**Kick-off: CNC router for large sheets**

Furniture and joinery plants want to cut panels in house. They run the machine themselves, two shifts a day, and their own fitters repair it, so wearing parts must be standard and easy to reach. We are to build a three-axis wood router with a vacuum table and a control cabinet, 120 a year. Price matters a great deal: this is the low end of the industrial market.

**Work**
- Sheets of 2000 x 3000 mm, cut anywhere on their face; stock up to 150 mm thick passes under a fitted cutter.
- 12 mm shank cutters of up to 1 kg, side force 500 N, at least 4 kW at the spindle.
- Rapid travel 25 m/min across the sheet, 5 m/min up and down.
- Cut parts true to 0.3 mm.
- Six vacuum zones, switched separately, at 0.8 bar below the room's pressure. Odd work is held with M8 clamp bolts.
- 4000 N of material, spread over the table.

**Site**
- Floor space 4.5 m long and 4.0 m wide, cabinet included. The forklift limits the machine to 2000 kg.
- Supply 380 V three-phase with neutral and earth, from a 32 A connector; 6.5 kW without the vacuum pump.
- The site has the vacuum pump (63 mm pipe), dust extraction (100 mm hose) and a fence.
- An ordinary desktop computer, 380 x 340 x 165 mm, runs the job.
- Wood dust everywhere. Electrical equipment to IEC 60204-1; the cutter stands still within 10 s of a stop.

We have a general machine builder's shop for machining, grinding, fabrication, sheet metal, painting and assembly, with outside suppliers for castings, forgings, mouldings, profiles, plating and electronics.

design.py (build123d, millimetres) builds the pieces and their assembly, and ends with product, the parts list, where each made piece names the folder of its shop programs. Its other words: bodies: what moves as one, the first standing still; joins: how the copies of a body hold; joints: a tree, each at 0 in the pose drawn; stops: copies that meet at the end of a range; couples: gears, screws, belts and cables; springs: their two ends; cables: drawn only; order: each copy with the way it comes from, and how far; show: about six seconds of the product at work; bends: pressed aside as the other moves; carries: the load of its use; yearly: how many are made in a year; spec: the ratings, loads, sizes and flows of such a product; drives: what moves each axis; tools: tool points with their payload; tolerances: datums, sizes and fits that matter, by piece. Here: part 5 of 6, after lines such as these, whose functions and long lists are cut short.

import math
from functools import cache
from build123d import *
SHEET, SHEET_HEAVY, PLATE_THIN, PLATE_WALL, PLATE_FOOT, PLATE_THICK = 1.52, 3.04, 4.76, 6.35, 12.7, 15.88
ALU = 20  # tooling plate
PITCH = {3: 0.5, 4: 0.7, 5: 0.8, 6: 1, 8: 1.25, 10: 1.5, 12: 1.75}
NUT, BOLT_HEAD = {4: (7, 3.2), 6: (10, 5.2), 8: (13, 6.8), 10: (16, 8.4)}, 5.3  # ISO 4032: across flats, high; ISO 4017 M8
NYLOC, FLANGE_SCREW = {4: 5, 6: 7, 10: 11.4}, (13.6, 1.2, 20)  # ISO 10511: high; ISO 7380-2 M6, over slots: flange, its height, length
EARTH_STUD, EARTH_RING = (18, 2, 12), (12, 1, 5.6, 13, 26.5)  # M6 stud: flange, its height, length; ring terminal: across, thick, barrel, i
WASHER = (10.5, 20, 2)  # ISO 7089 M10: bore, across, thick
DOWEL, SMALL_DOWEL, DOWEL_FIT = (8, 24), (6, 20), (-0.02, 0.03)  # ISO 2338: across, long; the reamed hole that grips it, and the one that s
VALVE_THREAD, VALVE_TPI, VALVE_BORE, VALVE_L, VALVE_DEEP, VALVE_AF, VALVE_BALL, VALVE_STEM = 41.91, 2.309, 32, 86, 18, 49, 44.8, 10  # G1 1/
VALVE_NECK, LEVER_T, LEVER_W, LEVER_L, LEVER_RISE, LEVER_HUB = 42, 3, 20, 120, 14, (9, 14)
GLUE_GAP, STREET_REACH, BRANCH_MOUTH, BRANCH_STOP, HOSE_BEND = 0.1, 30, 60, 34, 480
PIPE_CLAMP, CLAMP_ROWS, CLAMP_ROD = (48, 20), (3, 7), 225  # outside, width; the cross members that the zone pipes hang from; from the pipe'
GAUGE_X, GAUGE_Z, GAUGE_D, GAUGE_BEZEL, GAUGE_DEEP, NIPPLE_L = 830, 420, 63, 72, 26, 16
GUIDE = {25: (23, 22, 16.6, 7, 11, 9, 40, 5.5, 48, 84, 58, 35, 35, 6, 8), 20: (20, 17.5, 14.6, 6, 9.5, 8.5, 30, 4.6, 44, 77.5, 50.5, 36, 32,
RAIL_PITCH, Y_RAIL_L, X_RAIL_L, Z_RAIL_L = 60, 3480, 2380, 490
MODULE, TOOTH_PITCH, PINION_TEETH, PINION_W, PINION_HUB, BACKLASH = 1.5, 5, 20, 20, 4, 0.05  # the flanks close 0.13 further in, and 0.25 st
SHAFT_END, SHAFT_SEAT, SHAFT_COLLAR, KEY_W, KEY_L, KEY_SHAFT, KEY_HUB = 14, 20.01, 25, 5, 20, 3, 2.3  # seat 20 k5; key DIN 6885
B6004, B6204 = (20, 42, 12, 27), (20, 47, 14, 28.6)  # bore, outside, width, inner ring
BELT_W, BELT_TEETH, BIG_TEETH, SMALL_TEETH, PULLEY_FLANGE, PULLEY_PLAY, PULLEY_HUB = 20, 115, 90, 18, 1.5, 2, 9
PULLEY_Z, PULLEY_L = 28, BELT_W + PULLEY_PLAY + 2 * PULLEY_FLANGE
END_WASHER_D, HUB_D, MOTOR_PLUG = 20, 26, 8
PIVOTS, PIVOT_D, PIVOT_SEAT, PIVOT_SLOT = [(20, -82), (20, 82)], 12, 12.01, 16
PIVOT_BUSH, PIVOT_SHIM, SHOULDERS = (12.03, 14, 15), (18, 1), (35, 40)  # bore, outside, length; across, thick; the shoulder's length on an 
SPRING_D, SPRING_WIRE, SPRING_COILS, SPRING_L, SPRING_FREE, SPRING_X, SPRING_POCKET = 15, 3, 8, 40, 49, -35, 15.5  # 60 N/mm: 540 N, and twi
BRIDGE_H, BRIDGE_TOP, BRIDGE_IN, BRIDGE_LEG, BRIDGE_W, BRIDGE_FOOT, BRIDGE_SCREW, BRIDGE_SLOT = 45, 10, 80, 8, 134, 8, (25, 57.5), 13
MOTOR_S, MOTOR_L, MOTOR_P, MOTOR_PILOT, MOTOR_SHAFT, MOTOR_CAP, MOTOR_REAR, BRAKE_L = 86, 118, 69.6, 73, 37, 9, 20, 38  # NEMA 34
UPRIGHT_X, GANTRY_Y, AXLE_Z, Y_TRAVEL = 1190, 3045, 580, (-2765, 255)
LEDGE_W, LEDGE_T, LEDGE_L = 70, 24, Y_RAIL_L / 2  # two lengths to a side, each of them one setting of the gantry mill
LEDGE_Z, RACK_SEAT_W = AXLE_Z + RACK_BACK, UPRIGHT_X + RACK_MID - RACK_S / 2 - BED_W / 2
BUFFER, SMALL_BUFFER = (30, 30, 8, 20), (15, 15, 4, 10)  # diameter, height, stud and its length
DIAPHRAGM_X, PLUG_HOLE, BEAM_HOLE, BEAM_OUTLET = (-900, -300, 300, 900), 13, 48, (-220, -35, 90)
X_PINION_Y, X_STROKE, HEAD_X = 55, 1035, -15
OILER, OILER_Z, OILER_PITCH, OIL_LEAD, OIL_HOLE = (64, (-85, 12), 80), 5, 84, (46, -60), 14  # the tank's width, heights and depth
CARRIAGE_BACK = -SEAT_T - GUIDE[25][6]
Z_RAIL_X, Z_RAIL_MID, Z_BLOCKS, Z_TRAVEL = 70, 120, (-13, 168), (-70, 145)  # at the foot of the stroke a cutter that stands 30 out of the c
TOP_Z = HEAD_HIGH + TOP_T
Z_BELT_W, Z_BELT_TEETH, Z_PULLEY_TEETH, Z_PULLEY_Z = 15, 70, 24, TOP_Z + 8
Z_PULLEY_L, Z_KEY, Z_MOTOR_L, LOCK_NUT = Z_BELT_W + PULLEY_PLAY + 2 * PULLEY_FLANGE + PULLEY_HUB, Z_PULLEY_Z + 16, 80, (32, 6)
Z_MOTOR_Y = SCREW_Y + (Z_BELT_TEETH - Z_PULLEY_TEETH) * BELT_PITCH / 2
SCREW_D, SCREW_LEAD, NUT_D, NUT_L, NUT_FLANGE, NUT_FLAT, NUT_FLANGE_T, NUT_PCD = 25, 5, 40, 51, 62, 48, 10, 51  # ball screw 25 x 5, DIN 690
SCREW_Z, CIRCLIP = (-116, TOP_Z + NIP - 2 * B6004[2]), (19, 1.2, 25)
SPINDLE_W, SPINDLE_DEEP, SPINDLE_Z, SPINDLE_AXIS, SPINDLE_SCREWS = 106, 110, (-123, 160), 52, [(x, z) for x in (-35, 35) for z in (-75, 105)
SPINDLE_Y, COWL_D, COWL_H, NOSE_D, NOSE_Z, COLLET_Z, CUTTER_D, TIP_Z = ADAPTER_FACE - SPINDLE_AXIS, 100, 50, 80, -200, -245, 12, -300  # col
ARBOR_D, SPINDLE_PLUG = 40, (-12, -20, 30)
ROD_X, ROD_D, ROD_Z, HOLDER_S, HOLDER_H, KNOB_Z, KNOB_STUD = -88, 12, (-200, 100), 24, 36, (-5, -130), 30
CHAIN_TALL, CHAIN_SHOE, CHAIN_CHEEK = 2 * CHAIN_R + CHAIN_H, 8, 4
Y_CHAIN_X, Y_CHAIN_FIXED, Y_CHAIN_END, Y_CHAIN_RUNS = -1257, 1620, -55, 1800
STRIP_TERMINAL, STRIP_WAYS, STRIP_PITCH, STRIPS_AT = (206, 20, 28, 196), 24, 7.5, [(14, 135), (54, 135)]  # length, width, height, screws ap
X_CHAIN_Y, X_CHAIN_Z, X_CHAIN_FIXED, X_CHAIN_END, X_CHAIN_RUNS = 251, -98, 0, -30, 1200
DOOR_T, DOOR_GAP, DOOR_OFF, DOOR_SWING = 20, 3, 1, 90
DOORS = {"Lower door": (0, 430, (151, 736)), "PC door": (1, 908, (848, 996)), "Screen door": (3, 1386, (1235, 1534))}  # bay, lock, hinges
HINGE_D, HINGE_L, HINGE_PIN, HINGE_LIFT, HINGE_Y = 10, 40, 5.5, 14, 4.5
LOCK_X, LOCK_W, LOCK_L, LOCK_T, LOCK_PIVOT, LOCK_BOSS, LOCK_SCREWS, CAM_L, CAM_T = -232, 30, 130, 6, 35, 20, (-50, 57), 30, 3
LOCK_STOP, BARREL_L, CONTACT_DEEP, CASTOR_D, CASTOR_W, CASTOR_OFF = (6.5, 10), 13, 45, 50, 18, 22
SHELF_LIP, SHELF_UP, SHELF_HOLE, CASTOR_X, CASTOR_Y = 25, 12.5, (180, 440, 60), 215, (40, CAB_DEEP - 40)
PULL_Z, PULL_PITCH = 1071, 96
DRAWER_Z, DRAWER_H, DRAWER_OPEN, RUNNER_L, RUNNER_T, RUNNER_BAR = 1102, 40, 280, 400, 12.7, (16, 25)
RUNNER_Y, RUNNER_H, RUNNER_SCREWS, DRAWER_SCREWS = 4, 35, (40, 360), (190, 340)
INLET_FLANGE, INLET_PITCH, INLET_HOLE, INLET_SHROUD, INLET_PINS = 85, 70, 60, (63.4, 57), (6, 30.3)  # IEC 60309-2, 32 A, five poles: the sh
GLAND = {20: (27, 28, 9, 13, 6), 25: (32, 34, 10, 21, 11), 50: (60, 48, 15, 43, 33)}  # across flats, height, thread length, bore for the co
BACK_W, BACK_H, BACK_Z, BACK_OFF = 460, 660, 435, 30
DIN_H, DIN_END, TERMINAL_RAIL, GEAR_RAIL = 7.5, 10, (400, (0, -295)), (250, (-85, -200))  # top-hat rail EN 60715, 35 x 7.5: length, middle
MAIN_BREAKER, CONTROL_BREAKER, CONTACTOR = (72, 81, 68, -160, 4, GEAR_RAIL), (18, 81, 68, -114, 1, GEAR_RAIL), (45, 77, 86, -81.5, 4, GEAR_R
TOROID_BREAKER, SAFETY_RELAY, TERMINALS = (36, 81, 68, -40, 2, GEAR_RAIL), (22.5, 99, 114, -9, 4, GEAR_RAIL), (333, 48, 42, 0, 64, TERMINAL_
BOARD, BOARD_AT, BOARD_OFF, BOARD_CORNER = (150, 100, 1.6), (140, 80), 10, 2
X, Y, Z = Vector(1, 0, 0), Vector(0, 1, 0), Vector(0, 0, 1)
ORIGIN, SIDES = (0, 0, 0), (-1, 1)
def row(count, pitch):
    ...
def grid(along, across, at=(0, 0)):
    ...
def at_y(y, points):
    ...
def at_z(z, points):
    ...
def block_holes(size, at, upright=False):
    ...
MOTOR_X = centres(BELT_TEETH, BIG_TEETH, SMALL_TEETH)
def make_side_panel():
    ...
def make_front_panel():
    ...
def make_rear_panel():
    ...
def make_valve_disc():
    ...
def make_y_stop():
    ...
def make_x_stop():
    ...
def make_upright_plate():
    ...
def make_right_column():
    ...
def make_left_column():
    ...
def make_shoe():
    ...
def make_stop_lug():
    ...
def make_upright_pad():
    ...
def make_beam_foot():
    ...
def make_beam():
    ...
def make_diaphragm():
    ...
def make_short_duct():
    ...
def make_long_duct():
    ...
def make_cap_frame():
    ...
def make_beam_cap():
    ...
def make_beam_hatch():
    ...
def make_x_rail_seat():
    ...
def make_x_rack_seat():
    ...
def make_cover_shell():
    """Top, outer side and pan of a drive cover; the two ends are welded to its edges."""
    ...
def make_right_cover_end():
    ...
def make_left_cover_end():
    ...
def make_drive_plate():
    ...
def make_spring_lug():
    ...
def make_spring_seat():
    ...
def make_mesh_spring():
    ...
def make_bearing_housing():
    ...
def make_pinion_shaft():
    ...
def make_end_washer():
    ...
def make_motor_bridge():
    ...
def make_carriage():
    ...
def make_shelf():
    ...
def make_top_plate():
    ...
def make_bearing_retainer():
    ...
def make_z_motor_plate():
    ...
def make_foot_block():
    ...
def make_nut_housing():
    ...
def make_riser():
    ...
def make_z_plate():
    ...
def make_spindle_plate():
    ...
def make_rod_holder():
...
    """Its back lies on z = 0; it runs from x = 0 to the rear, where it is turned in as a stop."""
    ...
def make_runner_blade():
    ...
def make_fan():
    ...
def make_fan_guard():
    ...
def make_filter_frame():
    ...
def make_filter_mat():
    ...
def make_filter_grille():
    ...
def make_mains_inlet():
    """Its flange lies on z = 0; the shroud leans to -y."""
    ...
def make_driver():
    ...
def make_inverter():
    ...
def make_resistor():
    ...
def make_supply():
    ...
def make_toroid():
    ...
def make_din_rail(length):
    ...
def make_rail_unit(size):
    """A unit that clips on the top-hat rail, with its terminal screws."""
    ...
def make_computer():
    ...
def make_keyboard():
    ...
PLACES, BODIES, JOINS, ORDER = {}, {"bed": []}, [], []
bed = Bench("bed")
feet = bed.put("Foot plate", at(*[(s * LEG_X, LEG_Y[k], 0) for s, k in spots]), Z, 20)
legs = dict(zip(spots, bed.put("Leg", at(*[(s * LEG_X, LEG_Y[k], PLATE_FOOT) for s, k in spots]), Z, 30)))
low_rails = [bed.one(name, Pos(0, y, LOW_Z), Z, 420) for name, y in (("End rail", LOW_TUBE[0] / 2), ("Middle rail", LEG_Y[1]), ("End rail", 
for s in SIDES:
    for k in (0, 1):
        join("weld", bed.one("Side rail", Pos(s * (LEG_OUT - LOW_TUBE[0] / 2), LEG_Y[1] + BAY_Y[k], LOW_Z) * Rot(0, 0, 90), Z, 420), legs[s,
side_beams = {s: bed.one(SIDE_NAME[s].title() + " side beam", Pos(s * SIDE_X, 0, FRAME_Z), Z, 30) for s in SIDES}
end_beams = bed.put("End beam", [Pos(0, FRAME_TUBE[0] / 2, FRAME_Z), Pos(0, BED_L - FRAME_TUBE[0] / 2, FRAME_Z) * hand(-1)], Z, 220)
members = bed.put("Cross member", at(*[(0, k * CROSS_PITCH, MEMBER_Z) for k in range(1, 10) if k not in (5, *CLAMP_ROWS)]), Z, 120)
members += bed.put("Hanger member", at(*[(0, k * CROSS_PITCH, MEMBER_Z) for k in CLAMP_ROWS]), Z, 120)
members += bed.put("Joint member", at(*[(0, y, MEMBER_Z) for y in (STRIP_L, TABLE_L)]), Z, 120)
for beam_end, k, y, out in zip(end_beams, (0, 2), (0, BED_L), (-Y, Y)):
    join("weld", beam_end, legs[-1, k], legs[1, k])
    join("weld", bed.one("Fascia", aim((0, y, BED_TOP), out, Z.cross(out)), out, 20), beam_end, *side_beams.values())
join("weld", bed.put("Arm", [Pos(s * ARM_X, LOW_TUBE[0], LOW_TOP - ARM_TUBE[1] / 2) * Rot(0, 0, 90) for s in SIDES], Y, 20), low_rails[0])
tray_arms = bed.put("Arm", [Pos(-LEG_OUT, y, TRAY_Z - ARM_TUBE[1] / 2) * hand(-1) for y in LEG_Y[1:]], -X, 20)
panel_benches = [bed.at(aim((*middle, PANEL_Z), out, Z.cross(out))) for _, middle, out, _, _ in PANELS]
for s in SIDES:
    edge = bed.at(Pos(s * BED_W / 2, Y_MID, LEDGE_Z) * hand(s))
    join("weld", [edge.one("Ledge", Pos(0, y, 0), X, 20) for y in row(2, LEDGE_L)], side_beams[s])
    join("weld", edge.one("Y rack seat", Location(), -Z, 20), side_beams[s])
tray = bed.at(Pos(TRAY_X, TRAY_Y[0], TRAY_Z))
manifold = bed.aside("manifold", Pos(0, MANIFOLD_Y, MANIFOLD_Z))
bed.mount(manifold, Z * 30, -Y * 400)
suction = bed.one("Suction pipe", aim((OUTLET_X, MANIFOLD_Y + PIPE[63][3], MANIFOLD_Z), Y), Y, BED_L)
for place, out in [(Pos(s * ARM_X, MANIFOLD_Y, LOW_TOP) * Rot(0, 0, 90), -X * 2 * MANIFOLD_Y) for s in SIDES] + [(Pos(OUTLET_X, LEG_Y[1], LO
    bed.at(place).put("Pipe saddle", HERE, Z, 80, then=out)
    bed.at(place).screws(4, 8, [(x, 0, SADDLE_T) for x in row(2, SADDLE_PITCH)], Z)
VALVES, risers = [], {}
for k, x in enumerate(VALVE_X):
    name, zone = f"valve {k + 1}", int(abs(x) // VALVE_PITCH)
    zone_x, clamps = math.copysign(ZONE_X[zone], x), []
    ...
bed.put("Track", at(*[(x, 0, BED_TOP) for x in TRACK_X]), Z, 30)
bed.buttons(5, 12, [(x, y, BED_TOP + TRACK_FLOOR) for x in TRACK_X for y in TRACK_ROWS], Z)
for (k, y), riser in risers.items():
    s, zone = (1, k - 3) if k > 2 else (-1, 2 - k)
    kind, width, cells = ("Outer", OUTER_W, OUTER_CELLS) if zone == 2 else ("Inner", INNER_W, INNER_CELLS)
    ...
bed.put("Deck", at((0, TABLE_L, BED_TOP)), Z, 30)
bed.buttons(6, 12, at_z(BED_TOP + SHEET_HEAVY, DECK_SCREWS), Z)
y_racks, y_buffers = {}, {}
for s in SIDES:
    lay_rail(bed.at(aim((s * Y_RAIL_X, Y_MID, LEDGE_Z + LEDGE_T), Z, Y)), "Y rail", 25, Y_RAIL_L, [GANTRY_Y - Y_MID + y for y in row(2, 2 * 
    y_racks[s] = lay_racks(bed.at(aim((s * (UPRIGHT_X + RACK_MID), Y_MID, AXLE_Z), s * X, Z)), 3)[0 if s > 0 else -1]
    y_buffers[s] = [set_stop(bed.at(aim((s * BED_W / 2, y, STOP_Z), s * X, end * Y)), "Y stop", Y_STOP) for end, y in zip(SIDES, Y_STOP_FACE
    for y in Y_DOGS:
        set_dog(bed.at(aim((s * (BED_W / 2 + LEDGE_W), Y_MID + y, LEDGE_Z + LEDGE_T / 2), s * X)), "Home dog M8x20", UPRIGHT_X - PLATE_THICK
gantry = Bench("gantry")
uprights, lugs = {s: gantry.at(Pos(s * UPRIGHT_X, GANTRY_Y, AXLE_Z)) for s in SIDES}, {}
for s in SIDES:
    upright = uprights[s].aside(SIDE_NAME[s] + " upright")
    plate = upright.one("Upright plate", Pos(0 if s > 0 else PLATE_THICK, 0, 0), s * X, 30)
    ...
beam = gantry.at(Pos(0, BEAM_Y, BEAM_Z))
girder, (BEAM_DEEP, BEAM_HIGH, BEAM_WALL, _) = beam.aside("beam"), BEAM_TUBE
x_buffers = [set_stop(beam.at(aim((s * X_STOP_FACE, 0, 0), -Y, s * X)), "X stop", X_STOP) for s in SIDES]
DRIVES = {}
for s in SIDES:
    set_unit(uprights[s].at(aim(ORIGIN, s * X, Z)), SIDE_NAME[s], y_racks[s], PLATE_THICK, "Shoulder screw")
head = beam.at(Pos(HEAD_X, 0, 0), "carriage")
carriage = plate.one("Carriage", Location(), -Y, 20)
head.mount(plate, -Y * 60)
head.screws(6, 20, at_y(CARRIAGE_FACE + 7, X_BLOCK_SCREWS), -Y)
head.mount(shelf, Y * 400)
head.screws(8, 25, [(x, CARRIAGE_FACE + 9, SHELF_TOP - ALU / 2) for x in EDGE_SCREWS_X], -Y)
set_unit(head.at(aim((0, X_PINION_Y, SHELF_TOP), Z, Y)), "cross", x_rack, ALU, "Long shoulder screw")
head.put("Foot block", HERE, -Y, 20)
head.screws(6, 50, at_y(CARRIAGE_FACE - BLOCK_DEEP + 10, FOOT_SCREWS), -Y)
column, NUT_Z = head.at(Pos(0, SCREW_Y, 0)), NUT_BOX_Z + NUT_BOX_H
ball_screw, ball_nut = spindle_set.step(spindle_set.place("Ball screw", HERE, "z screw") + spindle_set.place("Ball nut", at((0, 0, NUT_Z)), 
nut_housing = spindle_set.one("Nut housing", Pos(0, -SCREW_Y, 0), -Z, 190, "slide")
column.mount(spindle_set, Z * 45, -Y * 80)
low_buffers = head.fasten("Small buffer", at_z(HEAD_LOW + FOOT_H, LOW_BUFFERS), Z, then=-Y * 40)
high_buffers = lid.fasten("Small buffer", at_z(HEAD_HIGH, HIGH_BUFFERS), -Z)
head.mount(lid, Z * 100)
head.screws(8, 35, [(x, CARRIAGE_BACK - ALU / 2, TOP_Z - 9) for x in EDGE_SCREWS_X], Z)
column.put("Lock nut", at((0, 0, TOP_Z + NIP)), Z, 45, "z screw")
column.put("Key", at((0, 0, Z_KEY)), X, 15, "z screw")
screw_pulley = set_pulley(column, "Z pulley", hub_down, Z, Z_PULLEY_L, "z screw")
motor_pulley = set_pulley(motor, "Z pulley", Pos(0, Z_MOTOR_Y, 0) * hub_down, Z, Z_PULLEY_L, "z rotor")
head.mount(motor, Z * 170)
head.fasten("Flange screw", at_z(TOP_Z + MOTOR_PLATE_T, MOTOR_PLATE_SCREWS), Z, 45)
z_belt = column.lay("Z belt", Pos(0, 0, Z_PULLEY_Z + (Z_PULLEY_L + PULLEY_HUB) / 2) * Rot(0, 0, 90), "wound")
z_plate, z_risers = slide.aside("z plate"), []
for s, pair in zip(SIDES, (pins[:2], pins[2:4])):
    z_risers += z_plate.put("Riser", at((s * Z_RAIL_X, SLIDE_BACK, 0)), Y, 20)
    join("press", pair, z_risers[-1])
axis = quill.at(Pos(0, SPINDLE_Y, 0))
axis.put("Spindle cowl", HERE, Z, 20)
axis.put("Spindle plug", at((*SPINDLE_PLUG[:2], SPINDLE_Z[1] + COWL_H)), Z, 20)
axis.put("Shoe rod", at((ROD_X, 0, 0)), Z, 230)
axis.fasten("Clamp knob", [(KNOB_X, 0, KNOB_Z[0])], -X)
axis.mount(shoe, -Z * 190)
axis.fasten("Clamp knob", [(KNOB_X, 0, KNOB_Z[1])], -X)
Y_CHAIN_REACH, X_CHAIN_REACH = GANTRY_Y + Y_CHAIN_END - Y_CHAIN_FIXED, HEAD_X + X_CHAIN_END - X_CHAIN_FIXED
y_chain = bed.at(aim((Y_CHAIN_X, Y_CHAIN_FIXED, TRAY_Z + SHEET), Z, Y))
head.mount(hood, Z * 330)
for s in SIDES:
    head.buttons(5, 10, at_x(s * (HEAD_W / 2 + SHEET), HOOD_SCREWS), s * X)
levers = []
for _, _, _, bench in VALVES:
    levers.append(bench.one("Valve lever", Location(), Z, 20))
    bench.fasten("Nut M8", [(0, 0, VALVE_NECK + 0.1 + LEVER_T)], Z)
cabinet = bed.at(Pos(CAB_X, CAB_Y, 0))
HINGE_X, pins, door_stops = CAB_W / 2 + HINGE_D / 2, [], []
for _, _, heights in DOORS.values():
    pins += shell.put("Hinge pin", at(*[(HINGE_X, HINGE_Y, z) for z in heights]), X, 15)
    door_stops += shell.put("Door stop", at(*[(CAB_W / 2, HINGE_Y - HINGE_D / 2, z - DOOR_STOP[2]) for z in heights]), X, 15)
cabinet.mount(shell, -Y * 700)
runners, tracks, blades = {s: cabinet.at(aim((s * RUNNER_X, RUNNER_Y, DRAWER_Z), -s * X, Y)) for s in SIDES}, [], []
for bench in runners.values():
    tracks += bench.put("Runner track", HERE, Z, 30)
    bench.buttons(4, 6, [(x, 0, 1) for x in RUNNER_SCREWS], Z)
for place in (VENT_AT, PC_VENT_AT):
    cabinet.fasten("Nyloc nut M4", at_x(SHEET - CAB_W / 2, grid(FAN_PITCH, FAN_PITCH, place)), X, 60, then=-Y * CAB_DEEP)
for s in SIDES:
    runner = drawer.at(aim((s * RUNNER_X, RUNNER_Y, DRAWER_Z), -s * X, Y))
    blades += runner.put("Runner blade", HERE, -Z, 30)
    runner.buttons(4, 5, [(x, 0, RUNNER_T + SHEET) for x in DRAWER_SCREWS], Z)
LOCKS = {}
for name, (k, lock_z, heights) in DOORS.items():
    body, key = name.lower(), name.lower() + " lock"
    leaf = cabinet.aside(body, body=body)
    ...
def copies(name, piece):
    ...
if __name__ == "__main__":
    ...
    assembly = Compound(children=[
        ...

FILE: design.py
        *copies("Rail block 25", make_rail_block(25)),  # Rail block 25
        *copies("Rack", make_rack()),  # Rack
        *copies("Y stop", make_y_stop()),  # Y stop
        *copies("Buffer", make_buffer(BUFFER)),  # Buffer
        *copies("Home dog M8x20", make_hexagon_bolt(20)),  # Home dog M8x20
        *copies("Upright plate", make_upright_plate()),  # Upright plate
        *copies("Shoe", make_shoe()),  # Shoe
        *copies("Stop lug", make_stop_lug()),  # Stop lug
        *copies("Left column", make_left_column()),  # Left column
        *copies("Upright pad", make_upright_pad()),  # Upright pad
        *copies("Dowel", make_dowel(DOWEL)),  # Dowel
        *copies("Home switch", make_home_switch()),  # Home switch
        *copies("Oil distributor", make_distributor()),  # Oil distributor
        *copies("Lead bush", make_lead_bush()),  # Lead bush
        *copies("Earth ring", make_earth_ring()),  # Earth ring
        *copies("Y chain hanger", make_y_hanger()),  # Y chain hanger
        *copies("Y chain end", make_chain_end()),  # Y chain end
        *copies("Right column", make_right_column()),  # Right column
        *copies("Beam", make_beam()),  # Beam
        *copies("Diaphragm", make_diaphragm()),  # Diaphragm
        *copies("Cap frame", make_cap_frame()),  # Cap frame
        *copies("Short duct", make_short_duct()),  # Short duct
        *copies("Long duct", make_long_duct()),  # Long duct
        *copies("Beam hatch", make_beam_hatch()),  # Beam hatch
        *copies("Beam cap", make_beam_cap()),  # Beam cap
        *copies("Beam foot", make_beam_foot()),  # Beam foot
        *copies("X rail seat", make_x_rail_seat()),  # X rail seat
        *copies("X rack seat", make_x_rack_seat()),  # X rack seat
        *copies("Beam grommet", make_grommet(BEAM_HOLE, BEAM_WALL)),  # Beam grommet
        *copies("X rail", make_rail(25, X_RAIL_L)),  # X rail
        *copies("X stop", make_x_stop()),  # X stop
        *copies("Home dog M8x30", make_hexagon_bolt(30)),  # Home dog M8x30
        *copies("Pinion shaft", make_pinion_shaft()),  # Pinion shaft
        *copies("Bearing 6204 inner ring", make_inner_ring(B6204)),  # Bearing 6204 inner ring
        *copies("Bearing 6204 outer ring", make_outer_ring(B6204)),  # Bearing 6204 outer ring
        *copies("Bearing housing", make_bearing_housing()),  # Bearing housing
        *copies("Drive plate", make_drive_plate()),  # Drive plate
        *copies("Pivot bush", bush(*PIVOT_BUSH[:2], (0, PIVOT_BUSH[2]))),  # Pivot bush
        *copies("Key", make_key()),  # Key
        *copies("Pinion", make_pinion()),  # Pinion
        *copies("Big pulley", make_pulley(BIG_TEETH, BELT_W, hub=False)),  # Big pulley
        *copies("End washer", make_end_washer()),  # End washer
        *copies("Reduction belt", make_belt(BELT_TEETH, BIG_TEETH, SMALL_TEETH, BELT_W)),  # Reduction belt
        *copies("Motor bridge", make_motor_bridge()),  # Motor bridge
        *copies("Flange screw", make_flange_screw()),  # Flange screw
        *copies("Axis motor", make_motor(MOTOR_L)),  # Axis motor
        *copies("Axis motor shaft", make_motor_shaft()),  # Axis motor shaft
        *copies("Small pulley", make_pulley(SMALL_TEETH, BELT_W)),  # Small pulley
        *copies("Set screw", make_set_screw()),  # Set screw
        *copies("Pivot shim", bush(PIVOT_D, PIVOT_SHIM[0], (0, PIVOT_SHIM[1]))),  # Pivot shim
        *copies("Shoulder screw", make_shoulder_screw(SHOULDERS[0])),  # Shoulder screw
        *copies("Long shoulder screw", make_shoulder_screw(SHOULDERS[1])),  # Long shoulder screw
        *copies("Mesh spring", make_mesh_spring()),  # Mesh spring
        *copies("Spring seat", make_spring_seat()),  # Spring seat
        *copies("Spring lug", make_spring_lug()),  # Spring lug
        *copies("Tension bolt M8x30", make_hexagon_bolt(30)),  # Tension bolt M8x30
        *copies("Carriage", make_carriage()),  # Carriage
        *copies("Small dowel", make_dowel(SMALL_DOWEL)),  # Small dowel
        *copies("Shelf", make_shelf()),  # Shelf
        *copies("X chain hanger", make_x_hanger()),  # X chain hanger
        *copies("X chain end", make_chain_end()),  # X chain end
        *copies("Z rail", make_rail(20, Z_RAIL_L)),  # Z rail
        *copies("Rail block 20", make_rail_block(20)),  # Rail block 20
        *copies("Foot block", make_foot_block()),  # Foot block
        *copies("Ball screw", make_ball_screw()),  # Ball screw
        *copies("Ball nut", make_ball_nut()),  # Ball nut
        *copies("Nut housing", make_nut_housing()),  # Nut housing
        *copies("Bearing 6004 inner ring", make_inner_ring(B6004)),  # Bearing 6004 inner ring
        *copies("Bearing 6004 outer ring", make_outer_ring(B6004)),  # Bearing 6004 outer ring
        *copies("Circlip", make_circlip()),  # Circlip
        *copies("Small buffer", make_buffer(SMALL_BUFFER)),  # Small buffer
        *copies("Top plate", make_top_plate()),  # Top plate
        *copies("Thrust pair inner ring", make_inner_ring(B6004, 2)),  # Thrust pair inner ring
        *copies("Thrust pair outer ring", make_outer_ring(B6004, 2)),  # Thrust pair outer ring
        *copies("Lock nut", make_lock_nut()),  # Lock nut
        *copies("Bearing retainer", make_bearing_retainer()),  # Bearing retainer
        *copies("Z pulley", make_pulley(Z_PULLEY_TEETH, Z_BELT_W)),  # Z pulley
        *copies("Z motor plate", make_z_motor_plate()),  # Z motor plate
        *copies("Z motor", make_motor(Z_MOTOR_L + BRAKE_L)),  # Z motor
        *copies("Z motor shaft", make_motor_shaft()),  # Z motor shaft
        *copies("Z belt", make_belt(Z_BELT_TEETH, Z_PULLEY_TEETH, Z_PULLEY_TEETH, Z_BELT_W)),  # Z belt
        *copies("Riser", make_riser()),  # Riser
        *copies("Z plate", make_z_plate()),  # Z plate
        *copies("Home dog M8x50", make_hexagon_bolt(50)),  # Home dog M8x50
        *copies("Spindle body", make_spindle_body()),  # Spindle body
        *copies("Spindle shaft", make_spindle_shaft()),  # Spindle shaft
        *copies("Spindle cowl", make_spindle_cowl()),  # Spindle cowl
        *copies("Spindle plug", make_spindle_plug()),  # Spindle plug
        *copies("Spindle plate", make_spindle_plate()),  # Spindle plate
        *copies("Rod holder", make_rod_holder()),  # Rod holder
        *copies("Collet nut", make_collet_nut()),  # Collet nut
        *copies("Cutter", make_cutter()),  # Cutter
        *copies("Shoe rod", make_shoe_rod()),  # Shoe rod
        *copies("Clamp knob", make_knob()),  # Clamp knob
        *copies("Dust shoe", make_dust_shoe()),  # Dust shoe
        *copies("Brush", make_brush()),  # Brush
        *copies("Cord grip", make_cord_grip()),  # Cord grip
        *copies("Y chain", make_chain(Y_CHAIN_REACH, Y_CHAIN_RUNS)),  # Y chain
        *copies("X chain tray", make_x_tray()),  # X chain tray
        *copies("X chain", make_chain(X_CHAIN_REACH, X_CHAIN_RUNS)),  # X chain
        *copies("Terminal strip", make_terminal_strip()),  # Terminal strip
        *copies("Clinch nut", make_clinch_nut()),  # Clinch nut
        *copies("Junction box", make_junction_box()),  # Junction box
        *copies("Gland M50", make_gland(50)),  # Gland M50
        *copies("Gland nut M50", make_gland_nut(50)),  # Gland nut M50
        *copies("Cover shell", make_cover_shell()),  # Cover shell
        *copies("Left cover end", make_left_cover_end()),  # Left cover end
        *copies("Right cover end", make_right_cover_end()),  # Right cover end
        *copies("Stop button", make_stop_button()),  # Stop button
        *copies("Stop contacts", make_contact_block()),  # Stop contacts
        *copies("Gland M20", make_gland(20)),  # Gland M20
        *copies("Gland nut M20", make_gland_nut(20)),  # Gland nut M20
        *copies("Oil line grommet", make_grommet(OIL_HOLE, PLATE_WALL)),  # Oil line grommet
        *copies("Oiler tank", make_oiler_tank()),  # Oiler tank
        *copies("Oiler cap", make_oiler_cap()),  # Oiler cap
        *copies("Oiler lever", make_oiler_lever()),  # Oiler lever
        *copies("Blanking plug", make_blanking_plug()),  # Blanking plug
        *copies("Fixing ring", bush(22, 29, (0, 6))),  # Fixing ring
        *copies("Work lamp", make_work_lamp()),  # Work lamp
        *copies("Hood top", make_hood_top()),  # Hood top
        *copies("Hood left side", make_hood_left()),  # Hood left side
        *copies("Hood right side", make_hood_right()),  # Hood right side
        *copies("Gland M25", make_gland(25)),  # Gland M25
        *copies("Gland nut M25", make_gland_nut(25)),  # Gland nut M25
        *copies("Front panel", make_front_panel()),  # Front panel
        *copies("Valve disc", make_valve_disc()),  # Valve disc
        *copies("Gauge case", make_gauge_case()),  # Gauge case
        *copies("Gauge dial", make_gauge_dial()),  # Gauge dial
        *copies("Gauge pointer", make_gauge_pointer()),  # Gauge pointer
        *copies("Gauge ring", bush(GAUGE_D, GAUGE_BEZEL, (-8, 0))),  # Gauge ring
        *copies("Rear panel", make_rear_panel()),  # Rear panel
        *copies("Side panel", make_side_panel()),  # Side panel
        *copies("Valve lever", make_valve_lever()),  # Valve lever
        *copies("Cabinet floor", make_cabinet_floor()),  # Cabinet floor
        *copies("Cabinet left side", make_cabinet_left()),  # Cabinet left side
        *copies("Cabinet rear", make_cabinet_rear()),  # Cabinet rear
        *copies("Cabinet shelf", make_cabinet_shelf()),  # Cabinet shelf
        *copies("Cabinet top", make_cabinet_top()),  # Cabinet top
        *copies("Screen post", make_screen_post()),  # Screen post
        *copies("Cabinet right side", make_cabinet_right()),  # Cabinet right side
        *copies("Runner bar", make_runner_bar()),  # Runner bar
        *copies("Hinge pin", make_hinge_pin()),  # Hinge pin
        *copies("Door stop", make_door_stop()),  # Door stop
        *copies("Castor fork", make_castor_fork()),  # Castor fork
        *copies("Castor wheel", make_castor_wheel()),  # Castor wheel
        *copies("Shelf grommet", make_grommet(SHELF_HOLE[2], SHEET)),  # Shelf grommet
        *copies("Runner track", make_runner_track()),  # Runner track
        *copies("Fan", make_fan()),  # Fan
        *copies("Fan guard", make_fan_guard()),  # Fan guard
        *copies("Filter frame", make_filter_frame()),  # Filter frame
        *copies("Filter mat", make_filter_mat()),  # Filter mat
        *copies("Filter grille", make_filter_grille()),  # Filter grille
        *copies("Mains inlet", make_mains_inlet()),  # Mains inlet
        *copies("Plate standoff", hexagon_nut(6, 10, BACK_OFF)),  # Plate standoff
        *copies("Backplate", make_backplate()),  # Backplate
        *copies("Weld nut", hexagon_nut(8, 14, 6.5)),  # Weld nut
        *copies("Stepper driver", make_driver()),  # Stepper driver
        *copies("Inverter", make_inverter()),  # Inverter
        *copies("Supply 24 V", make_supply()),  # Supply 24 V
        *copies("Transformer", make_toroid()),  # Transformer
        *copies("Top-hat rail", make_din_rail(TERMINAL_RAIL[0])),  # Top-hat rail
        *copies("Switchgear rail", make_din_rail(GEAR_RAIL[0])),  # Switchgear rail
        *copies("Main breaker", make_rail_unit(MAIN_BREAKER)),  # Main breaker
        *copies("Control breaker", make_rail_unit(CONTROL_BREAKER)),  # Control breaker
        *copies("Contactor", make_rail_unit(CONTACTOR)),  # Contactor
        *copies("Transformer breaker", make_rail_unit(TOROID_BREAKER)),  # Transformer breaker
        *copies("Safety relay", make_rail_unit(SAFETY_RELAY)),  # Safety relay
        *copies("Terminal row", make_rail_unit(TERMINALS)),  # Terminal row
        *copies("Brake resistor", make_resistor()),  # Brake resistor
        *copies("Board standoff", hexagon_nut(3, 5.5, BOARD_OFF)),  # Board standoff
        *copies("Interface board", make_interface_board()),  # Interface board
        *copies("Computer", make_computer()),  # Computer
        *copies("Drawer tray", make_drawer_tray()),  # Drawer tray
        *copies("Drawer front", make_drawer_front()),  # Drawer front
        *copies("Pull", make_pull()),  # Pull
        *copies("Keyboard", make_keyboard()),  # Keyboard
        *copies("Port plug", make_port_plug()),  # Port plug
        *copies("Runner blade", make_runner_blade()),  # Runner blade
        *copies("Lower door", make_lower_door()),  # Lower door
        *copies("Hinge socket", make_hinge_socket()),  # Hinge socket
        *copies("Lock housing", make_lock_housing()),  # Lock housing
        *copies("Lock handle", make_lock_handle()),  # Lock handle
        *copies("Lock cam", make_lock_cam()),  # Lock cam
        *copies("Signal lamp", make_signal_lamp()),  # Signal lamp
        *copies("Lamp holder", make_contact_block()),  # Lamp holder
        *copies("Start selector", make_selector()),  # Start selector
        *copies("Start contacts", make_contact_block()),  # Start contacts
        *copies("Selector", make_selector()),  # Selector
        *copies("Selector contacts", make_contact_block()),  # Selector contacts
        *copies("PC door", make_pc_door()),  # PC door
        *copies("Screen door", make_screen_door()),  # Screen door
        *copies("Pane", make_pane()),  # Pane
        *copies("Button screw M3x6", make_button_screw(3, 6)),  # Button screw M3x6
        *copies("Button screw M3x8", make_button_screw(3, 8)),  # Button screw M3x8
        *copies("Button screw M4x5", make_button_screw(4, 5)),  # Button screw M4x5
        *copies("Button screw M4x6", make_button_screw(4, 6)),  # Button screw M4x6
        *copies("Button screw M4x8", make_button_screw(4, 8)),  # Button screw M4x8
        *copies("Button screw M4x10", make_button_screw(4, 10)),  # Button screw M4x10
        *copies("Button screw M4x40", make_button_screw(4, 40)),  # Button screw M4x40
        *copies("Button screw M5x8", make_button_screw(5, 8)),  # Button screw M5x8
        *copies("Button screw M5x10", make_button_screw(5, 10)),  # Button screw M5x10
        *copies("Button screw M5x12", make_button_screw(5, 12)),  # Button screw M5x12
        *copies("Button screw M6x10", make_button_screw(6, 10)),  # Button screw M6x10
        *copies("Button screw M6x12", make_button_screw(6, 12)),  # Button screw M6x12
        *copies("Button screw M6x16", make_button_screw(6, 16)),  # Button screw M6x16
        *copies("Cap screw M4x8", make_cap_screw(4, 8)),  # Cap screw M4x8
        *copies("Cap screw M4x12", make_cap_screw(4, 12)),  # Cap screw M4x12
        *copies("Cap screw M4x20", make_cap_screw(4, 20)),  # Cap screw M4x20
        *copies("Cap screw M4x45", make_cap_screw(4, 45)),  # Cap screw M4x45
        *copies("Cap screw M5x10", make_cap_screw(5, 10)),  # Cap screw M5x10
        *copies("Cap screw M5x20", make_cap_screw(5, 20)),  # Cap screw M5x20
        *copies("Cap screw M5x25", make_cap_screw(5, 25)),  # Cap screw M5x25
        *copies("Cap screw M5x50", make_cap_screw(5, 50)),  # Cap screw M5x50
        *copies("Cap screw M6x12", make_cap_screw(6, 12)),  # Cap screw M6x12
        *copies("Cap screw M6x16", make_cap_screw(6, 16)),  # Cap screw M6x16
        *copies("Cap screw M6x20", make_cap_screw(6, 20)),  # Cap screw M6x20
        *copies("Cap screw M6x25", make_cap_screw(6, 25)),  # Cap screw M6x25
        *copies("Cap screw M6x30", make_cap_screw(6, 30)),  # Cap screw M6x30
        *copies("Cap screw M6x50", make_cap_screw(6, 50)),  # Cap screw M6x50
        *copies("Cap screw M8x20", make_cap_screw(8, 20)),  # Cap screw M8x20
        *copies("Cap screw M8x25", make_cap_screw(8, 25)),  # Cap screw M8x25
        *copies("Cap screw M8x30", make_cap_screw(8, 30)),  # Cap screw M8x30
        *copies("Cap screw M8x35", make_cap_screw(8, 35)),  # Cap screw M8x35
        *copies("Cap screw M8x60", make_cap_screw(8, 60)),  # Cap screw M8x60
        *copies("Cap screw M12x35", make_cap_screw(12, 35)),  # Cap screw M12x35
        *copies("Washer M10", bush(*WASHER[:2], (0, WASHER[2]))),  # Washer M10
        *copies("Nut M6", make_nut(6)),  # Nut M6
        *copies("Nut M8", make_nut(8)),  # Nut M8
        *copies("Nyloc nut M4", make_nyloc_nut(4)),  # Nyloc nut M4
        *copies("Nyloc nut M6", make_nyloc_nut(6)),  # Nyloc nut M6
        *copies("Nyloc nut M10", make_nyloc_nut(10)),  # Nyloc nut M10
    ])

GREY, BLUE, BLACK, YELLOW = "#b4b4b0 paint", "#3f4a94 paint", "black plastic", "#b8a868 zinc steel"
STEEL, STRONG, THIN, ALLOY = "mild steel S235", "structural steel S355", "steel DC01", "aluminium 6061-T6"


def made(material, finish, *names):
    return {name: {"folder": name.lower().replace(" ", "_"), "material": material, "finish": finish} for name in names}


def thread(male, d, start, end, pitch=None):
    return {"male": male, "d": d, "pitch": pitch or PITCH[d], "from": list(start), "to": list(end)}


def tapped_at(points, way, d, depth):
    return [thread(False, d, p, Vector(p) + way * depth) for p in points]


def bought(name, material, finish, grams, *threads):
    return {"bought": name, "material": material, "finish": finish, "grams": grams, **({"threads": list(threads)} if threads else {})}


MADE = {
    **made(STEEL, GREY, "Foot plate", "Leg", "End rail", "Middle rail", "Side rail", "Left side beam", "Right side beam", "End beam", "Cross member", "Hanger member", "Joint member", "Fascia", "Arm", "Cleat",
           "Ledge", "Y rack seat", "Upright plate", "Shoe", "Stop lug", "Left column", "Right column", "Upright pad", "Beam", "Diaphragm", "Beam cap", "Beam foot", "X rail seat", "X rack seat",
           "Cap frame", "Y chain hanger", "X chain hanger", "Runner bar", "Door stop"),
    **made(THIN, GREY, "Deck", "Y chain tray", "X chain tray", "Junction box", "Cover shell", "Left cover end", "Right cover end", "Hood top", "Hood left side", "Hood right side", "Cabinet floor",
           "Cabinet left side", "Cabinet right side", "Cabinet rear", "Cabinet shelf", "Cabinet top", "Lower door", "PC door", "Screen door", "Drawer front", "Drawer tray", "Screen post", "Beam hatch"),
    **made(THIN, BLUE, "Front panel", "Rear panel", "Side panel"),
    **made(THIN, "zinc steel", "End washer", "Spring seat", "Bearing retainer"),
    **made(STEEL, "zinc steel", "Backplate"), **made(STRONG, "zinc steel", "Y stop"), **made(STRONG, YELLOW, "X stop"),
    **made("steel C45", "bright steel", "Pinion shaft"),
    **made("stainless steel 304", "bright steel", "Shoe rod"),
    **made("spring steel", "blackened steel", "Mesh spring"),
    **made(ALLOY, "aluminium", "Drive plate", "Spring lug", "Bearing housing", "Motor bridge", "Carriage", "Shelf", "Top plate", "Z motor plate", "Foot block", "Nut housing", "Riser", "Z plate",
           "Spindle plate", "Rod holder"),
    **made("aluminium 6063-T6", "aluminium", "Track"),
    **made("aluminium 5052-H32", "#9a9cae aluminium", "Valve disc"),
    **made("phenolic laminate", "#4a4a4e plastic", "Inner strip", "Outer strip"),
    **made("PVC", "#70767c plastic", "Manifold pipe", "Manifold nipple", "Suction pipe", "Valve stub", "Zone pipe", "Riser pipe", "Short duct", "Long duct"),
    **made("PA12", "#a8a8a4 plastic", "Dust shoe"),
    **made("acrylic", "clear", "Pane"),
    **made("FR4", "green plastic", "Interface board"),
}

RAIL_25, RAIL_20 = "profile rail and carriage 25, standard, 26.5 kN", "profile rail and carriage 20, standard, 17.8 kN"
RACK_SET, SCREW_SET = "helical rack and pinion set, module 1.5, 20 teeth, hardened and ground", "ball screw and nut 25 x 5, thread 498 long, 16.9 kN"
AXIS_MOTOR, Z_MOTOR = "NEMA stepper motor 34, 86 x 118, keyed shaft 14, 8.5 N m, 6 A", "NEMA stepper motor 34, 86 x 80 with 24 V power-off brake, keyed shaft 14, 4.5 N m, 5 A"
SPINDLE, THRUST = "air-cooled square spindle motor 380 V 4.5 kW, 18000 rpm, ER32", "angular contact ball bearing pair 7004 DB, 20 x 42 x 24"
VALVE, GAUGE = "ball valve G1 1/4, female, long neck, lever, DN 32", "panel vacuum gauge 63, -1 to 0 bar, with rear ring"
OIL_PUMP, LOCK = "hand oil pump 0.35 l, 8 ml a stroke", "quarter-turn cabinet lock with swing handle 130 x 30"
CASTOR, HINGE, RUNNER = "swivel castor 50 x 18, M10 x 15, brake, 40 kg", "weld-on teardrop lift-off hinge 10 x 40", "ball-bearing drawer slide 35 x 400, 280 travel, 25 kg"
STOP_SWITCH, SIGNAL, SELECTOR = "emergency stop switch 22 mm, twist release, 2 NC, 24 V 6 A", "signal lamp 22 mm, green LED, 24 V 0.5 W", "selector switch 22 mm, 2 positions, 1 NO, 24 V 6 A"
START, FILTER = "selector switch 22 mm, off - on - start with spring return, 2 NO, 24 V 6 A", "air filter 150 for a 120 fan, IP54: frame, mat G3 and grille"
CHAIN = "cable chain 25 x 70, radius 75, {} links, end brackets with brass inserts and tie combs"
PVC = ("PVC", "#70767c plastic")
BARREL, RING = thread(True, 22, ORIGIN, -Z * BARREL_L, 1.5), thread(False, 22, ORIGIN, Z * 6, 1.5)


def block_threads(size):
    return tapped_at(at_z(GUIDE[size][6], block_holes(size, (0, 0))), -Z, *GUIDE[size][13:])


def hub_thread(length):
    return thread(False, 4, (0, SHAFT_END / 2, length - PULLEY_HUB / 2), (0, HUB_D / 2, length - PULLEY_HUB / 2))


BOUGHT = {
    **{name: {"bought": f"ISO4762 {name.split()[-1]}", "finish": "blackened steel"} for name in PLACES if name.startswith("Cap screw")},
    **{name: {"bought": f"ISO7380 {name.split()[-1]}", "finish": "blackened steel"} for name in PLACES if name.startswith("Button screw")},
    **{name: {"bought": f"ISO4017 {name.split()[-1]}"} for name in PLACES if name.startswith(("Home dog", "Tension bolt"))},
    **{f"Nyloc nut M{m}": {"bought": f"ISO10511 M{m}"} for m in NYLOC}, **{f"Nut M{m}": {"bought": f"ISO4032 M{m}"} for m in (6, 8)}, "Washer M10": {"bought": "ISO7089 M10"},
    "Flange screw": bought("flanged button head socket screw M6 x 20, 10.9", "alloy steel", "blackened steel", 6, thread(True, 6, ORIGIN, -Z * FLANGE_SCREW[2])),
    "Weld nut": bought("hexagon weld nut M8, DIN 929", STEEL, "zinc steel", 6, thread(False, 8, ORIGIN, Z * 6.5)),
    "Earth stud": bought("weld-on earthing bolt M6 x 10 with contact flange 18", STEEL, "copper plated steel", 6, thread(True, 6, Z * EARTH_STUD[1], Z * EARTH_STUD[2])),
    "Earth ring": bought("bare cable lug, ring for M6, 4 mm2", "copper, tinned", "tin", 2),
    "Clinch nut": {"bought": "CLINCH M5"}, "Set screw": {"bought": "ISO4026 M4x6"}, "Dowel": {"bought": "ISO2338 8x24"}, "Small dowel": {"bought": "ISO2338 6x20"},
    **{f"Bearing {size} {part} ring": {"bought": f"BEARING {size}"} for size in (6004, 6204) for part in ("inner", "outer")},
    "Thrust pair inner ring": bought(THRUST, "bearing steel", "ground steel", 50), "Thrust pair outer ring": bought(THRUST, "bearing steel", "ground steel", 85),
    **{name: bought(f"ISO 7379 shoulder screw 12 f9 x {length}, M10, 12.9", "alloy steel", "blackened steel", length + 19, thread(True, 10, -Z * (length + 3), -Z * (length + 16)))
       for name, length in zip(("Shoulder screw", "Long shoulder screw"), SHOULDERS)},
    "Pivot bush": bought("plain bush 12 x 14 x 15, steel-backed, PTFE lined, ISO 3547", "steel", "tin", 4.5), "Pivot shim": bought("shim ring 12 x 18 x 1, DIN 988", "spring steel", "bright steel", 1.1),

    "Key": bought("round-ended key 5 x 5 x 20, DIN 6885", "steel C45", "bright steel", 3),
    "Circlip": bought("retaining ring for a 20 mm shaft, DIN 471", "spring steel", "blackened steel", 1.3),
    "Lock nut": bought("bearing lock nut KM4, M20 x 1, self-locking", "steel", "blackened steel", 20, thread(False, 20, ORIGIN, Z * LOCK_NUT[1], 1)),
    "Buffer": bought("rubber buffer 30 x 30, stud M8 x 20", "rubber", "black rubber", 45, thread(True, 8, ORIGIN, -Z * BUFFER[3])),
    "Small buffer": bought("rubber buffer 15 x 15, stud M4 x 10", "rubber", "black rubber", 6, thread(True, 4, ORIGIN, -Z * SMALL_BUFFER[3])),
    "Clamp knob": bought("star knob 32, M6x30 stud, DIN 6336", "PA6", BLACK, 18, thread(True, 6, ORIGIN, -Z * KNOB_STUD)),
    "Y rail": bought(RAIL_25, "bearing steel", "ground steel", 11170), "X rail": bought(RAIL_25, "bearing steel", "ground steel", 7640),
    "Rail block 25": bought(RAIL_25, "bearing steel", "grey steel", 510, *block_threads(25)),
    "Z rail": bought(RAIL_20, "bearing steel", "ground steel", 1080), "Rail block 20": bought(RAIL_20, "bearing steel", "grey steel", 300, *block_threads(20)),
    "Rack": bought(RACK_SET, "steel C45", "#5a5a58 steel", 3250), "Pinion": bought(RACK_SET, "case-hardening steel", "grey steel", 105),
    "Ball screw": bought(SCREW_SET, "bearing steel", "bright steel", 2050, thread(True, 20, Z * TOP_Z, Z * Z_PULLEY_Z, 1)), "Ball nut": bought(SCREW_SET, "bearing steel", "grey steel", 368),
    "Big pulley": bought("timing pulley HTD 5M, 90 teeth, 20 mm belt, steel hub, bore 14, keyway", "aluminium 6061", "aluminium", 820),
    "Small pulley": bought("timing pulley HTD 5M, 18 teeth, 20 mm belt, bore 14, keyway", "steel", "blackened steel", 95, hub_thread(PULLEY_L + PULLEY_HUB)),
    "Z pulley": bought("timing pulley HTD 5M, 24 teeth, 15 mm belt, bore 14, keyway", "aluminium 6061", "aluminium", 55, hub_thread(Z_PULLEY_L)),
    "Reduction belt": {**bought("timing belt round-tooth 5 mm, 20 wide, endless, 575 long, 115 teeth", "rubber", "black rubber", 39), "flexible": True},
    "Z belt": {**bought("timing belt round-tooth 5 mm, 15 wide, endless, 350 long, 70 teeth", "rubber", "black rubber", 18), "flexible": True},
    "Axis motor": bought(AXIS_MOTOR, "laminated steel", "black paint", 3730), "Axis motor shaft": bought(AXIS_MOTOR, "steel", "ground steel", 70),
    "Z motor": bought(Z_MOTOR, "laminated steel", "black paint", 3130), "Z motor shaft": bought(Z_MOTOR, "steel", "ground steel", 70),
    "Spindle body": bought(SPINDLE, "aluminium", "aluminium", 11000, *tapped_at(at_y(SPINDLE_AXIS, SPINDLE_SCREWS), -Y, 8, 16)),
    "Spindle cowl": bought(SPINDLE, "aluminium", "black paint", 450), "Spindle plug": bought(SPINDLE, "zinc", "zinc steel", 60),
    "Spindle shaft": bought(SPINDLE, "alloy steel", "ground steel", 520, thread(True, ARBOR_D, Z * (COLLET_Z + 9), Z * (COLLET_Z + 23), 1.5)),
    "Collet nut": bought("collet clamp ER32: slit collet 12 mm with its nut M40 x 1.5", "spring steel", "blackened steel", 290, thread(False, ARBOR_D, Z * (COLLET_Z + 9), Z * (COLLET_Z + 23), 1.5)),
    "Cutter": bought("carbide-tipped router bit 12 x 45 x 95, two flutes", "steel", "bright steel", 70),
    "Brush": {**bought("ring brush 122, nylon bristles 85 long", "nylon", BLACK, 70), "flexible": True},
    "Y chain": bought(CHAIN.format(41), "PA6-GF30", BLACK, 1900), "X chain": bought(CHAIN.format(29), "PA6-GF30", BLACK, 1350),
    **{name + " chain end": bought(CHAIN.format(links), "PA6-GF30", BLACK, 50, *tapped_at(at_z(CHAIN_SHOE, chain_feet(0, 0, X)), -Z, 6, CHAIN_SHOE)) for name, links in (("Y", 41), ("X", 29))},
    "Valve body": bought(VALVE, "brass", "nickel", 500, *[thread(False, VALVE_THREAD, s * Y * VALVE_L / 2, s * Y * (VALVE_L / 2 - VALVE_DEEP), VALVE_TPI) for s in SIDES]),
    "Valve ball": bought(VALVE, "brass", "chrome", 190, thread(True, 8, Z * (VALVE_NECK + LEVER_T), Z * (VALVE_NECK + LEVER_T + NUT[8][1] + 2))),
    "Valve lever": bought(VALVE, "steel", "#c8621e paint", 130),
    "Street elbow": bought("PVC elbow, socket 40 x male G1 1/4", *PVC, 95, thread(True, VALVE_THREAD, -Z * STREET_REACH, -Z * (STREET_REACH + VALVE_DEEP - 1), VALVE_TPI)),
    "Manifold tee": bought("PVC reducing tee 63 x 40 x 63", *PVC, 320), "Manifold elbow": bought("PVC elbow 63", *PVC, 260), "Manifold plug": bought("PVC plug 63 with hose nipple 8", *PVC, 60),
    "Zone tee": bought("PVC tee 40", *PVC, 120), "Zone elbow": bought("PVC elbow 40", *PVC, 90),
    **{name + " zone hose": bought("PVC spiral suction hose 40, for glued sockets", "PVC", "#d8d8d0 plastic", 400) for name in ("Inner", "Middle", "Outer")},
    "Pipe saddle": bought("pipe saddle 63, two holes", "zinc steel", "zinc steel", 85),
    "Pipe hanger": bought("two-screw pipe clamp 40 with threaded rod M8", "zinc steel", "zinc steel", 150, thread(True, 8, Z * (PIPE_CLAMP[0] / 2 + 14), Z * CLAMP_ROD)),
    **{name + " cord": bought("sealing cord 8 mm, closed-cell EPDM foam, cut to length", "foam", "black rubber", 45) for name in ("Inner", "Outer")},
    "Port plug": bought("tapered rubber plug for a 32 mm vacuum port", "rubber NBR", "black rubber", 7),
    "Gauge case": bought(GAUGE, "stainless steel", "chrome", 110, thread(True, GAUGE_D, ORIGIN, -Z * 14, 1.5)), "Gauge dial": bought(GAUGE, "aluminium", "white paint", 4), "Gauge pointer": bought(GAUGE, "aluminium", "black paint", 0.4),
    "Gauge ring": bought(GAUGE, "zinc steel", "zinc steel", 30, thread(False, GAUGE_D, ORIGIN, -Z * 8, 1.5)),
    "Home switch": bought("inductive proximity switch 18 x 18 x 36, 24 V NPN, 5 mm", "PBT", "#e0b020 plastic", 30),
    "Stop button": bought(STOP_SWITCH, "PA6", "#b01e28 plastic", 28, BARREL), "Stop contacts": bought(STOP_SWITCH, "PA6", "grey plastic", 21, RING),
    "Signal lamp": bought(SIGNAL, "PC", "#30c070 plastic", 12, BARREL), "Lamp holder": bought(SIGNAL, "PA6", "grey plastic", 18, RING),
    "Selector": bought(SELECTOR, "PA6", BLACK, 18, BARREL), "Selector contacts": bought(SELECTOR, "PA6", "grey plastic", 21, RING),
    "Start selector": bought(START, "PA6", BLACK, 18, BARREL), "Start contacts": bought(START, "PA6", "grey plastic", 21, RING),
    "Blanking plug": bought("blanking plug 22 mm", "PA6", BLACK, 6, BARREL), "Fixing ring": bought("fixing ring M22 x 1.5", "PA6", BLACK, 4, RING),
    **{name + " grommet": bought(f"rubber grommet for a {d} mm hole, bore {d - 5}, groove {t}", "rubber NBR", "black rubber", grams)
       for name, d, t, grams in (("Oil line", OIL_HOLE, PLATE_WALL, 1), ("Beam", BEAM_HOLE, BEAM_WALL, 6), ("Shelf", SHELF_HOLE[2], SHEET, 4))},
    "Lead bush": bought("push-in rubber cable bush for a 9 mm hole, bore 5, 16 long", "rubber NBR", "black rubber", 1),
    "Cord grip": bought("cord grip for a 25 x 70 cable chain, rubber jaws", "PA6-GF30", BLACK, 45),
    **{f"Gland M{m}": bought(f"conduit gland M{m} x 1.5 with cable seal", "PA6", BLACK, 2 * m - 28, thread(True, m, ORIGIN, -Z * GLAND[m][2], 1.5)) for m in GLAND},
    **{f"Gland nut M{m}": bought(f"gland nut M{m} x 1.5", "PA6", BLACK, m / 5, thread(False, m, ORIGIN, Z * 6, 1.5)) for m in GLAND},
    "Work lamp": bought("machine lamp on a rigid bent arm, LED 24 V 6 W", "steel", "black paint", 750),
    "Oiler tank": bought(OIL_PUMP, "copolyester", "#dcdcd8 plastic", 620), "Oiler cap": bought(OIL_PUMP, "PP", "#a02028 plastic", 10), "Oiler lever": bought(OIL_PUMP, "zinc", "#404040 paint", 110),
    "Oil distributor": bought("oil distributor, five metering units, for 4 mm tube", "brass", "brass", 110),
    "Terminal strip": bought(f"terminal strip, {STRIP_WAYS} ways, 2.5 mm2, 400 V 20 A", "PA6", "grey plastic", 140),
    "Castor fork": bought(CASTOR, "zinc steel", "zinc steel", 109, thread(True, 10, ORIGIN, Z * 15)), "Castor wheel": bought(CASTOR, "rubber", "black rubber", 32),
    "Hinge pin": bought(HINGE, STEEL, "black paint", 15), "Hinge socket": bought(HINGE, STEEL, "black paint", 10),
    "Lock housing": bought(LOCK, "zinc", "black paint", 120, *tapped_at([(0, y - LOCK_PIVOT, 0) for y in LOCK_SCREWS], Z, 4, LOCK_T - 1)),
    "Lock handle": bought(LOCK, "zinc", "black paint", 80), "Lock cam": bought(LOCK, "zinc steel", "zinc steel", 12),
    "Pull": bought("bow handle 96, M4", "aluminium", "aluminium", 40, *tapped_at([(x, 0, 0) for x in row(2, PULL_PITCH)], Z, 4, 10)),
    "Runner track": bought(RUNNER, "zinc steel", "zinc steel", 190), "Runner blade": bought(RUNNER, "zinc steel", "zinc steel", 210, *tapped_at([(x, 0, RUNNER_T) for x in DRAWER_SCREWS], -Z, 4, 3)),
    "Fan": bought("axial fan 120 x 25, 24 V 4 W", "PBT", BLACK, 160), "Fan guard": bought("wire finger guard 120", "steel", "chrome", 30),
    "Filter frame": bought(FILTER, "ABS", "grey plastic", 45), "Filter mat": bought(FILTER, "felt", "white felt", 8), "Filter grille": bought(FILTER, "ABS", "grey plastic", 20),
    "Mains inlet": bought("angled panel inlet IEC 60309, 400 V 32 A, 3P+N+E", "PA6", BLACK, 230, *tapped_at(at_z(0, grid(INLET_PITCH, INLET_PITCH)), Z, 4, 5)),
    "Stepper driver": bought("stepper driver, 24 to 80 V AC, 7.2 A peak", "aluminium", "black paint", 580),
    "Inverter": bought("inverter 380 V 5.5 kW 13 A, 0 to 400 Hz, with fan, brake chopper and fault relay", "PC-ABS", BLACK, 3900),
    "Brake resistor": bought("braking resistor 100 ohm 300 W, aluminium case, with thermal cut-out", "aluminium", "aluminium", 450),
    "Supply 24 V": bought("switching power supply 230 V to 24 V, 150 W, 6.5 A, caged, with input fuse and overload cut-off", "aluminium", "aluminium", 480),
    "Transformer": bought("toroidal transformer 380 V to 60 V, 800 VA, with thermal fuse", "copper and steel", "#c8c0a0 plastic", 6500),
    **{name: bought(f"top-hat rail EN 60715, 35 x 7.5, {length} long", "zinc steel", "zinc steel", round(length / 3)) for name, (length, _) in (("Top-hat rail", TERMINAL_RAIL), ("Switchgear rail", GEAR_RAIL))},
    **{name + " breaker": bought(f"circuit breaker {size[4]}-pole {rating}, with rail clip", "PA6", "white plastic", 115 * size[4])
       for name, size, rating in (("Main", MAIN_BREAKER, "400 V C25 A"), ("Control", CONTROL_BREAKER, "230 V C6 A"), ("Transformer", TOROID_BREAKER, "400 V D4 A"))},
    "Contactor": bought("contactor 3-pole 400 V 25 A with 1 NC mirror contact, coil 24 V, with rail clip", "PA6", "grey plastic", 380),
    "Safety relay": bought("two-channel safety relay 24 V, monitored start, 2 contacts at once and 2 delayed 0 to 30 s, with rail clip", "PA6", "#e0b020 plastic", 200),
    "Terminal row": bought(f"rail terminals 2.5 mm2, 400 V 24 A, {TERMINALS[4]} ways with earth blocks and partitions, with rail clip", "PA6", "grey plastic", 520),
    "Plate standoff": bought("brass pillar M6 x 30, tapped through", "brass", "brass", 15, thread(False, 6, ORIGIN, Z * BACK_OFF)),
    "Board standoff": bought("brass pillar M3 x 10, tapped through", "brass", "brass", 1.6, thread(False, 3, ORIGIN, Z * BOARD_OFF)),
    "Computer": bought("desktop computer with parallel port, 230 V 200 W", "steel", "black paint", 6000), "Keyboard": bought("keyboard, USB", "ABS", BLACK, 550),
}


def hinge(name, on, bench, point=ORIGIN, **more):
    return {"name": name, "type": "hinge", "on": on, "moves": name, "at": bench.point(point), "axis": bench.way(Z), **more}


def slideway(name, on, moves, point, way, limits, **more):
    return {"name": name, "type": "slide", "on": on, "moves": moves, "at": point, "axis": list(way), "range": list(limits), **more}


X_TRAVEL = (-X_STROKE - HEAD_X, X_STROKE - HEAD_X)
JOINTS = [slideway("Y", "bed", "gantry", [0, GANTRY_Y, LEDGE_Z + LEDGE_T + GUIDE[25][1] / 2], Y, Y_TRAVEL),
          slideway("X", "gantry", "carriage", head.point((0, CARRIAGE_BACK, 0)), X, X_TRAVEL),
          slideway("Z", "carriage", "slide", column.point((0, 0, NUT_Z)), Z, Z_TRAVEL),
          hinge("spindle", "slide", axis, Z * NOSE_Z),
          hinge("z screw", "carriage", column, Z * SCREW_Z[1]), hinge("z rotor", "carriage", head, (0, Z_MOTOR_Y, TOP_Z)),
          slideway("drawer", "bed", "drawer", cabinet.point((0, 0, DRAWER_Z)), -Y, (0, DRAWER_OPEN))]
STOPS = [{"joint": "Y", "at": Y_TRAVEL[k], "between": [lugs[1][k], y_buffers[1][k]]} for k in (0, 1)]
STOPS += [{"joint": "X", "at": X_TRAVEL[k], "between": [carriage, x_buffers[k]]} for k in (0, 1)]
STOPS += [{"joint": "Z", "at": Z_TRAVEL[0], "between": [nut_housing, low_buffers[0]]}, {"joint": "Z", "at": Z_TRAVEL[1], "between": [z_risers[0], high_buffers[0]]}]
STOPS += [{"joint": "drawer", "at": 0, "between": [blades[0], tracks[0]]}]
COUPLES = [{"follows": "z screw", "drive": "Z", "ratio": -360 / SCREW_LEAD, "between": [ball_screw, ball_nut], "unit": True},
           {"follows": "z rotor", "drive": "z screw", "between": [motor_pulley, screw_pulley], "belt": z_belt}]
SPRINGS = []
for name, drive in DRIVES.items():
    bench, (joint, way) = drive["bench"], ("X", X) if name == "cross" else ("Y", Y)
    JOINTS += [hinge(name + " pinion", bench.body, bench), hinge(name + " rotor", bench.body, bench, (MOTOR_X, 0, ALU + BRIDGE_H))]
    COUPLES += [{"follows": name + " pinion", "drive": joint, "ratio": -360 / (PINION_TEETH * TOOTH_PITCH) * way.dot(Vector(bench.way(Y))), "between": [drive["pinion"], drive["rack"]], "unit": True},
                {"follows": name + " rotor", "drive": name + " pinion", "between": [drive["small"], drive["big"]], "belt": drive["belt"]}]
    SPRINGS.append({"copy": drive["spring"], **{end: [bench.body, bench.point((SPRING_X + x, PIVOTS[1][1], ALU / 2))] for end, x in (("from", 0), ("to", SPRING_L))}})
for (name, body, ball, bench), lever in zip(VALVES, levers):
    JOINTS.append(hinge(name, "bed", bench, range=[0, 90], holds_by=[ball, body]))
    STOPS += [{"joint": name, "at": end, "between": [lever, body]} for end in (0, 90)]
# A door swings until its edge meets the stops below its hinges
for (name, (bench, housing, handle, cam)), (leaf, (_, _, heights)), door_stop in zip(LOCKS.items(), DOORS.items(), door_stops[::2]):
    STOPS += [{"joint": name, "at": DOOR_SWING, "between": [leaf + "-1", door_stop]}]
    JOINTS += [hinge(name, "bed", cabinet, (HINGE_X, HINGE_Y, heights[0]), range=[0, DOOR_SWING], after={name + " lock": 90}, holds_by="hand", lifts_off=True),
               hinge(name + " lock", name, bench, range=[0, 90], holds_by=[handle, housing])]
    STOPS += [{"joint": name + " lock", "at": end, "between": [cam, housing]} for end in (0, 90)]

# ---- Cables
CABLES = []


def way_through(bench, *points):
    return [(bench.body, Vector(bench.point(p))) for p in points]


def beside(corners, across, lane):
    """The corners of one cable of a bundle, which keeps its place in it round each bend."""
    ways = [(b - a).normalized() for (_, a), (_, b) in zip(corners, corners[1:])]
    offset, out = across * lane[0] + across.cross(ways[0]) * lane[1], []
    for (body, corner), before, after in zip(corners, [ways[0], *ways], [*ways, ways[-1]]):
        mitre = (before + after).normalized()
        out.append((body, corner + offset - before * offset.dot(mitre) / before.dot(mitre)))
        offset -= mitre * 2 * offset.dot(mitre)
    return out
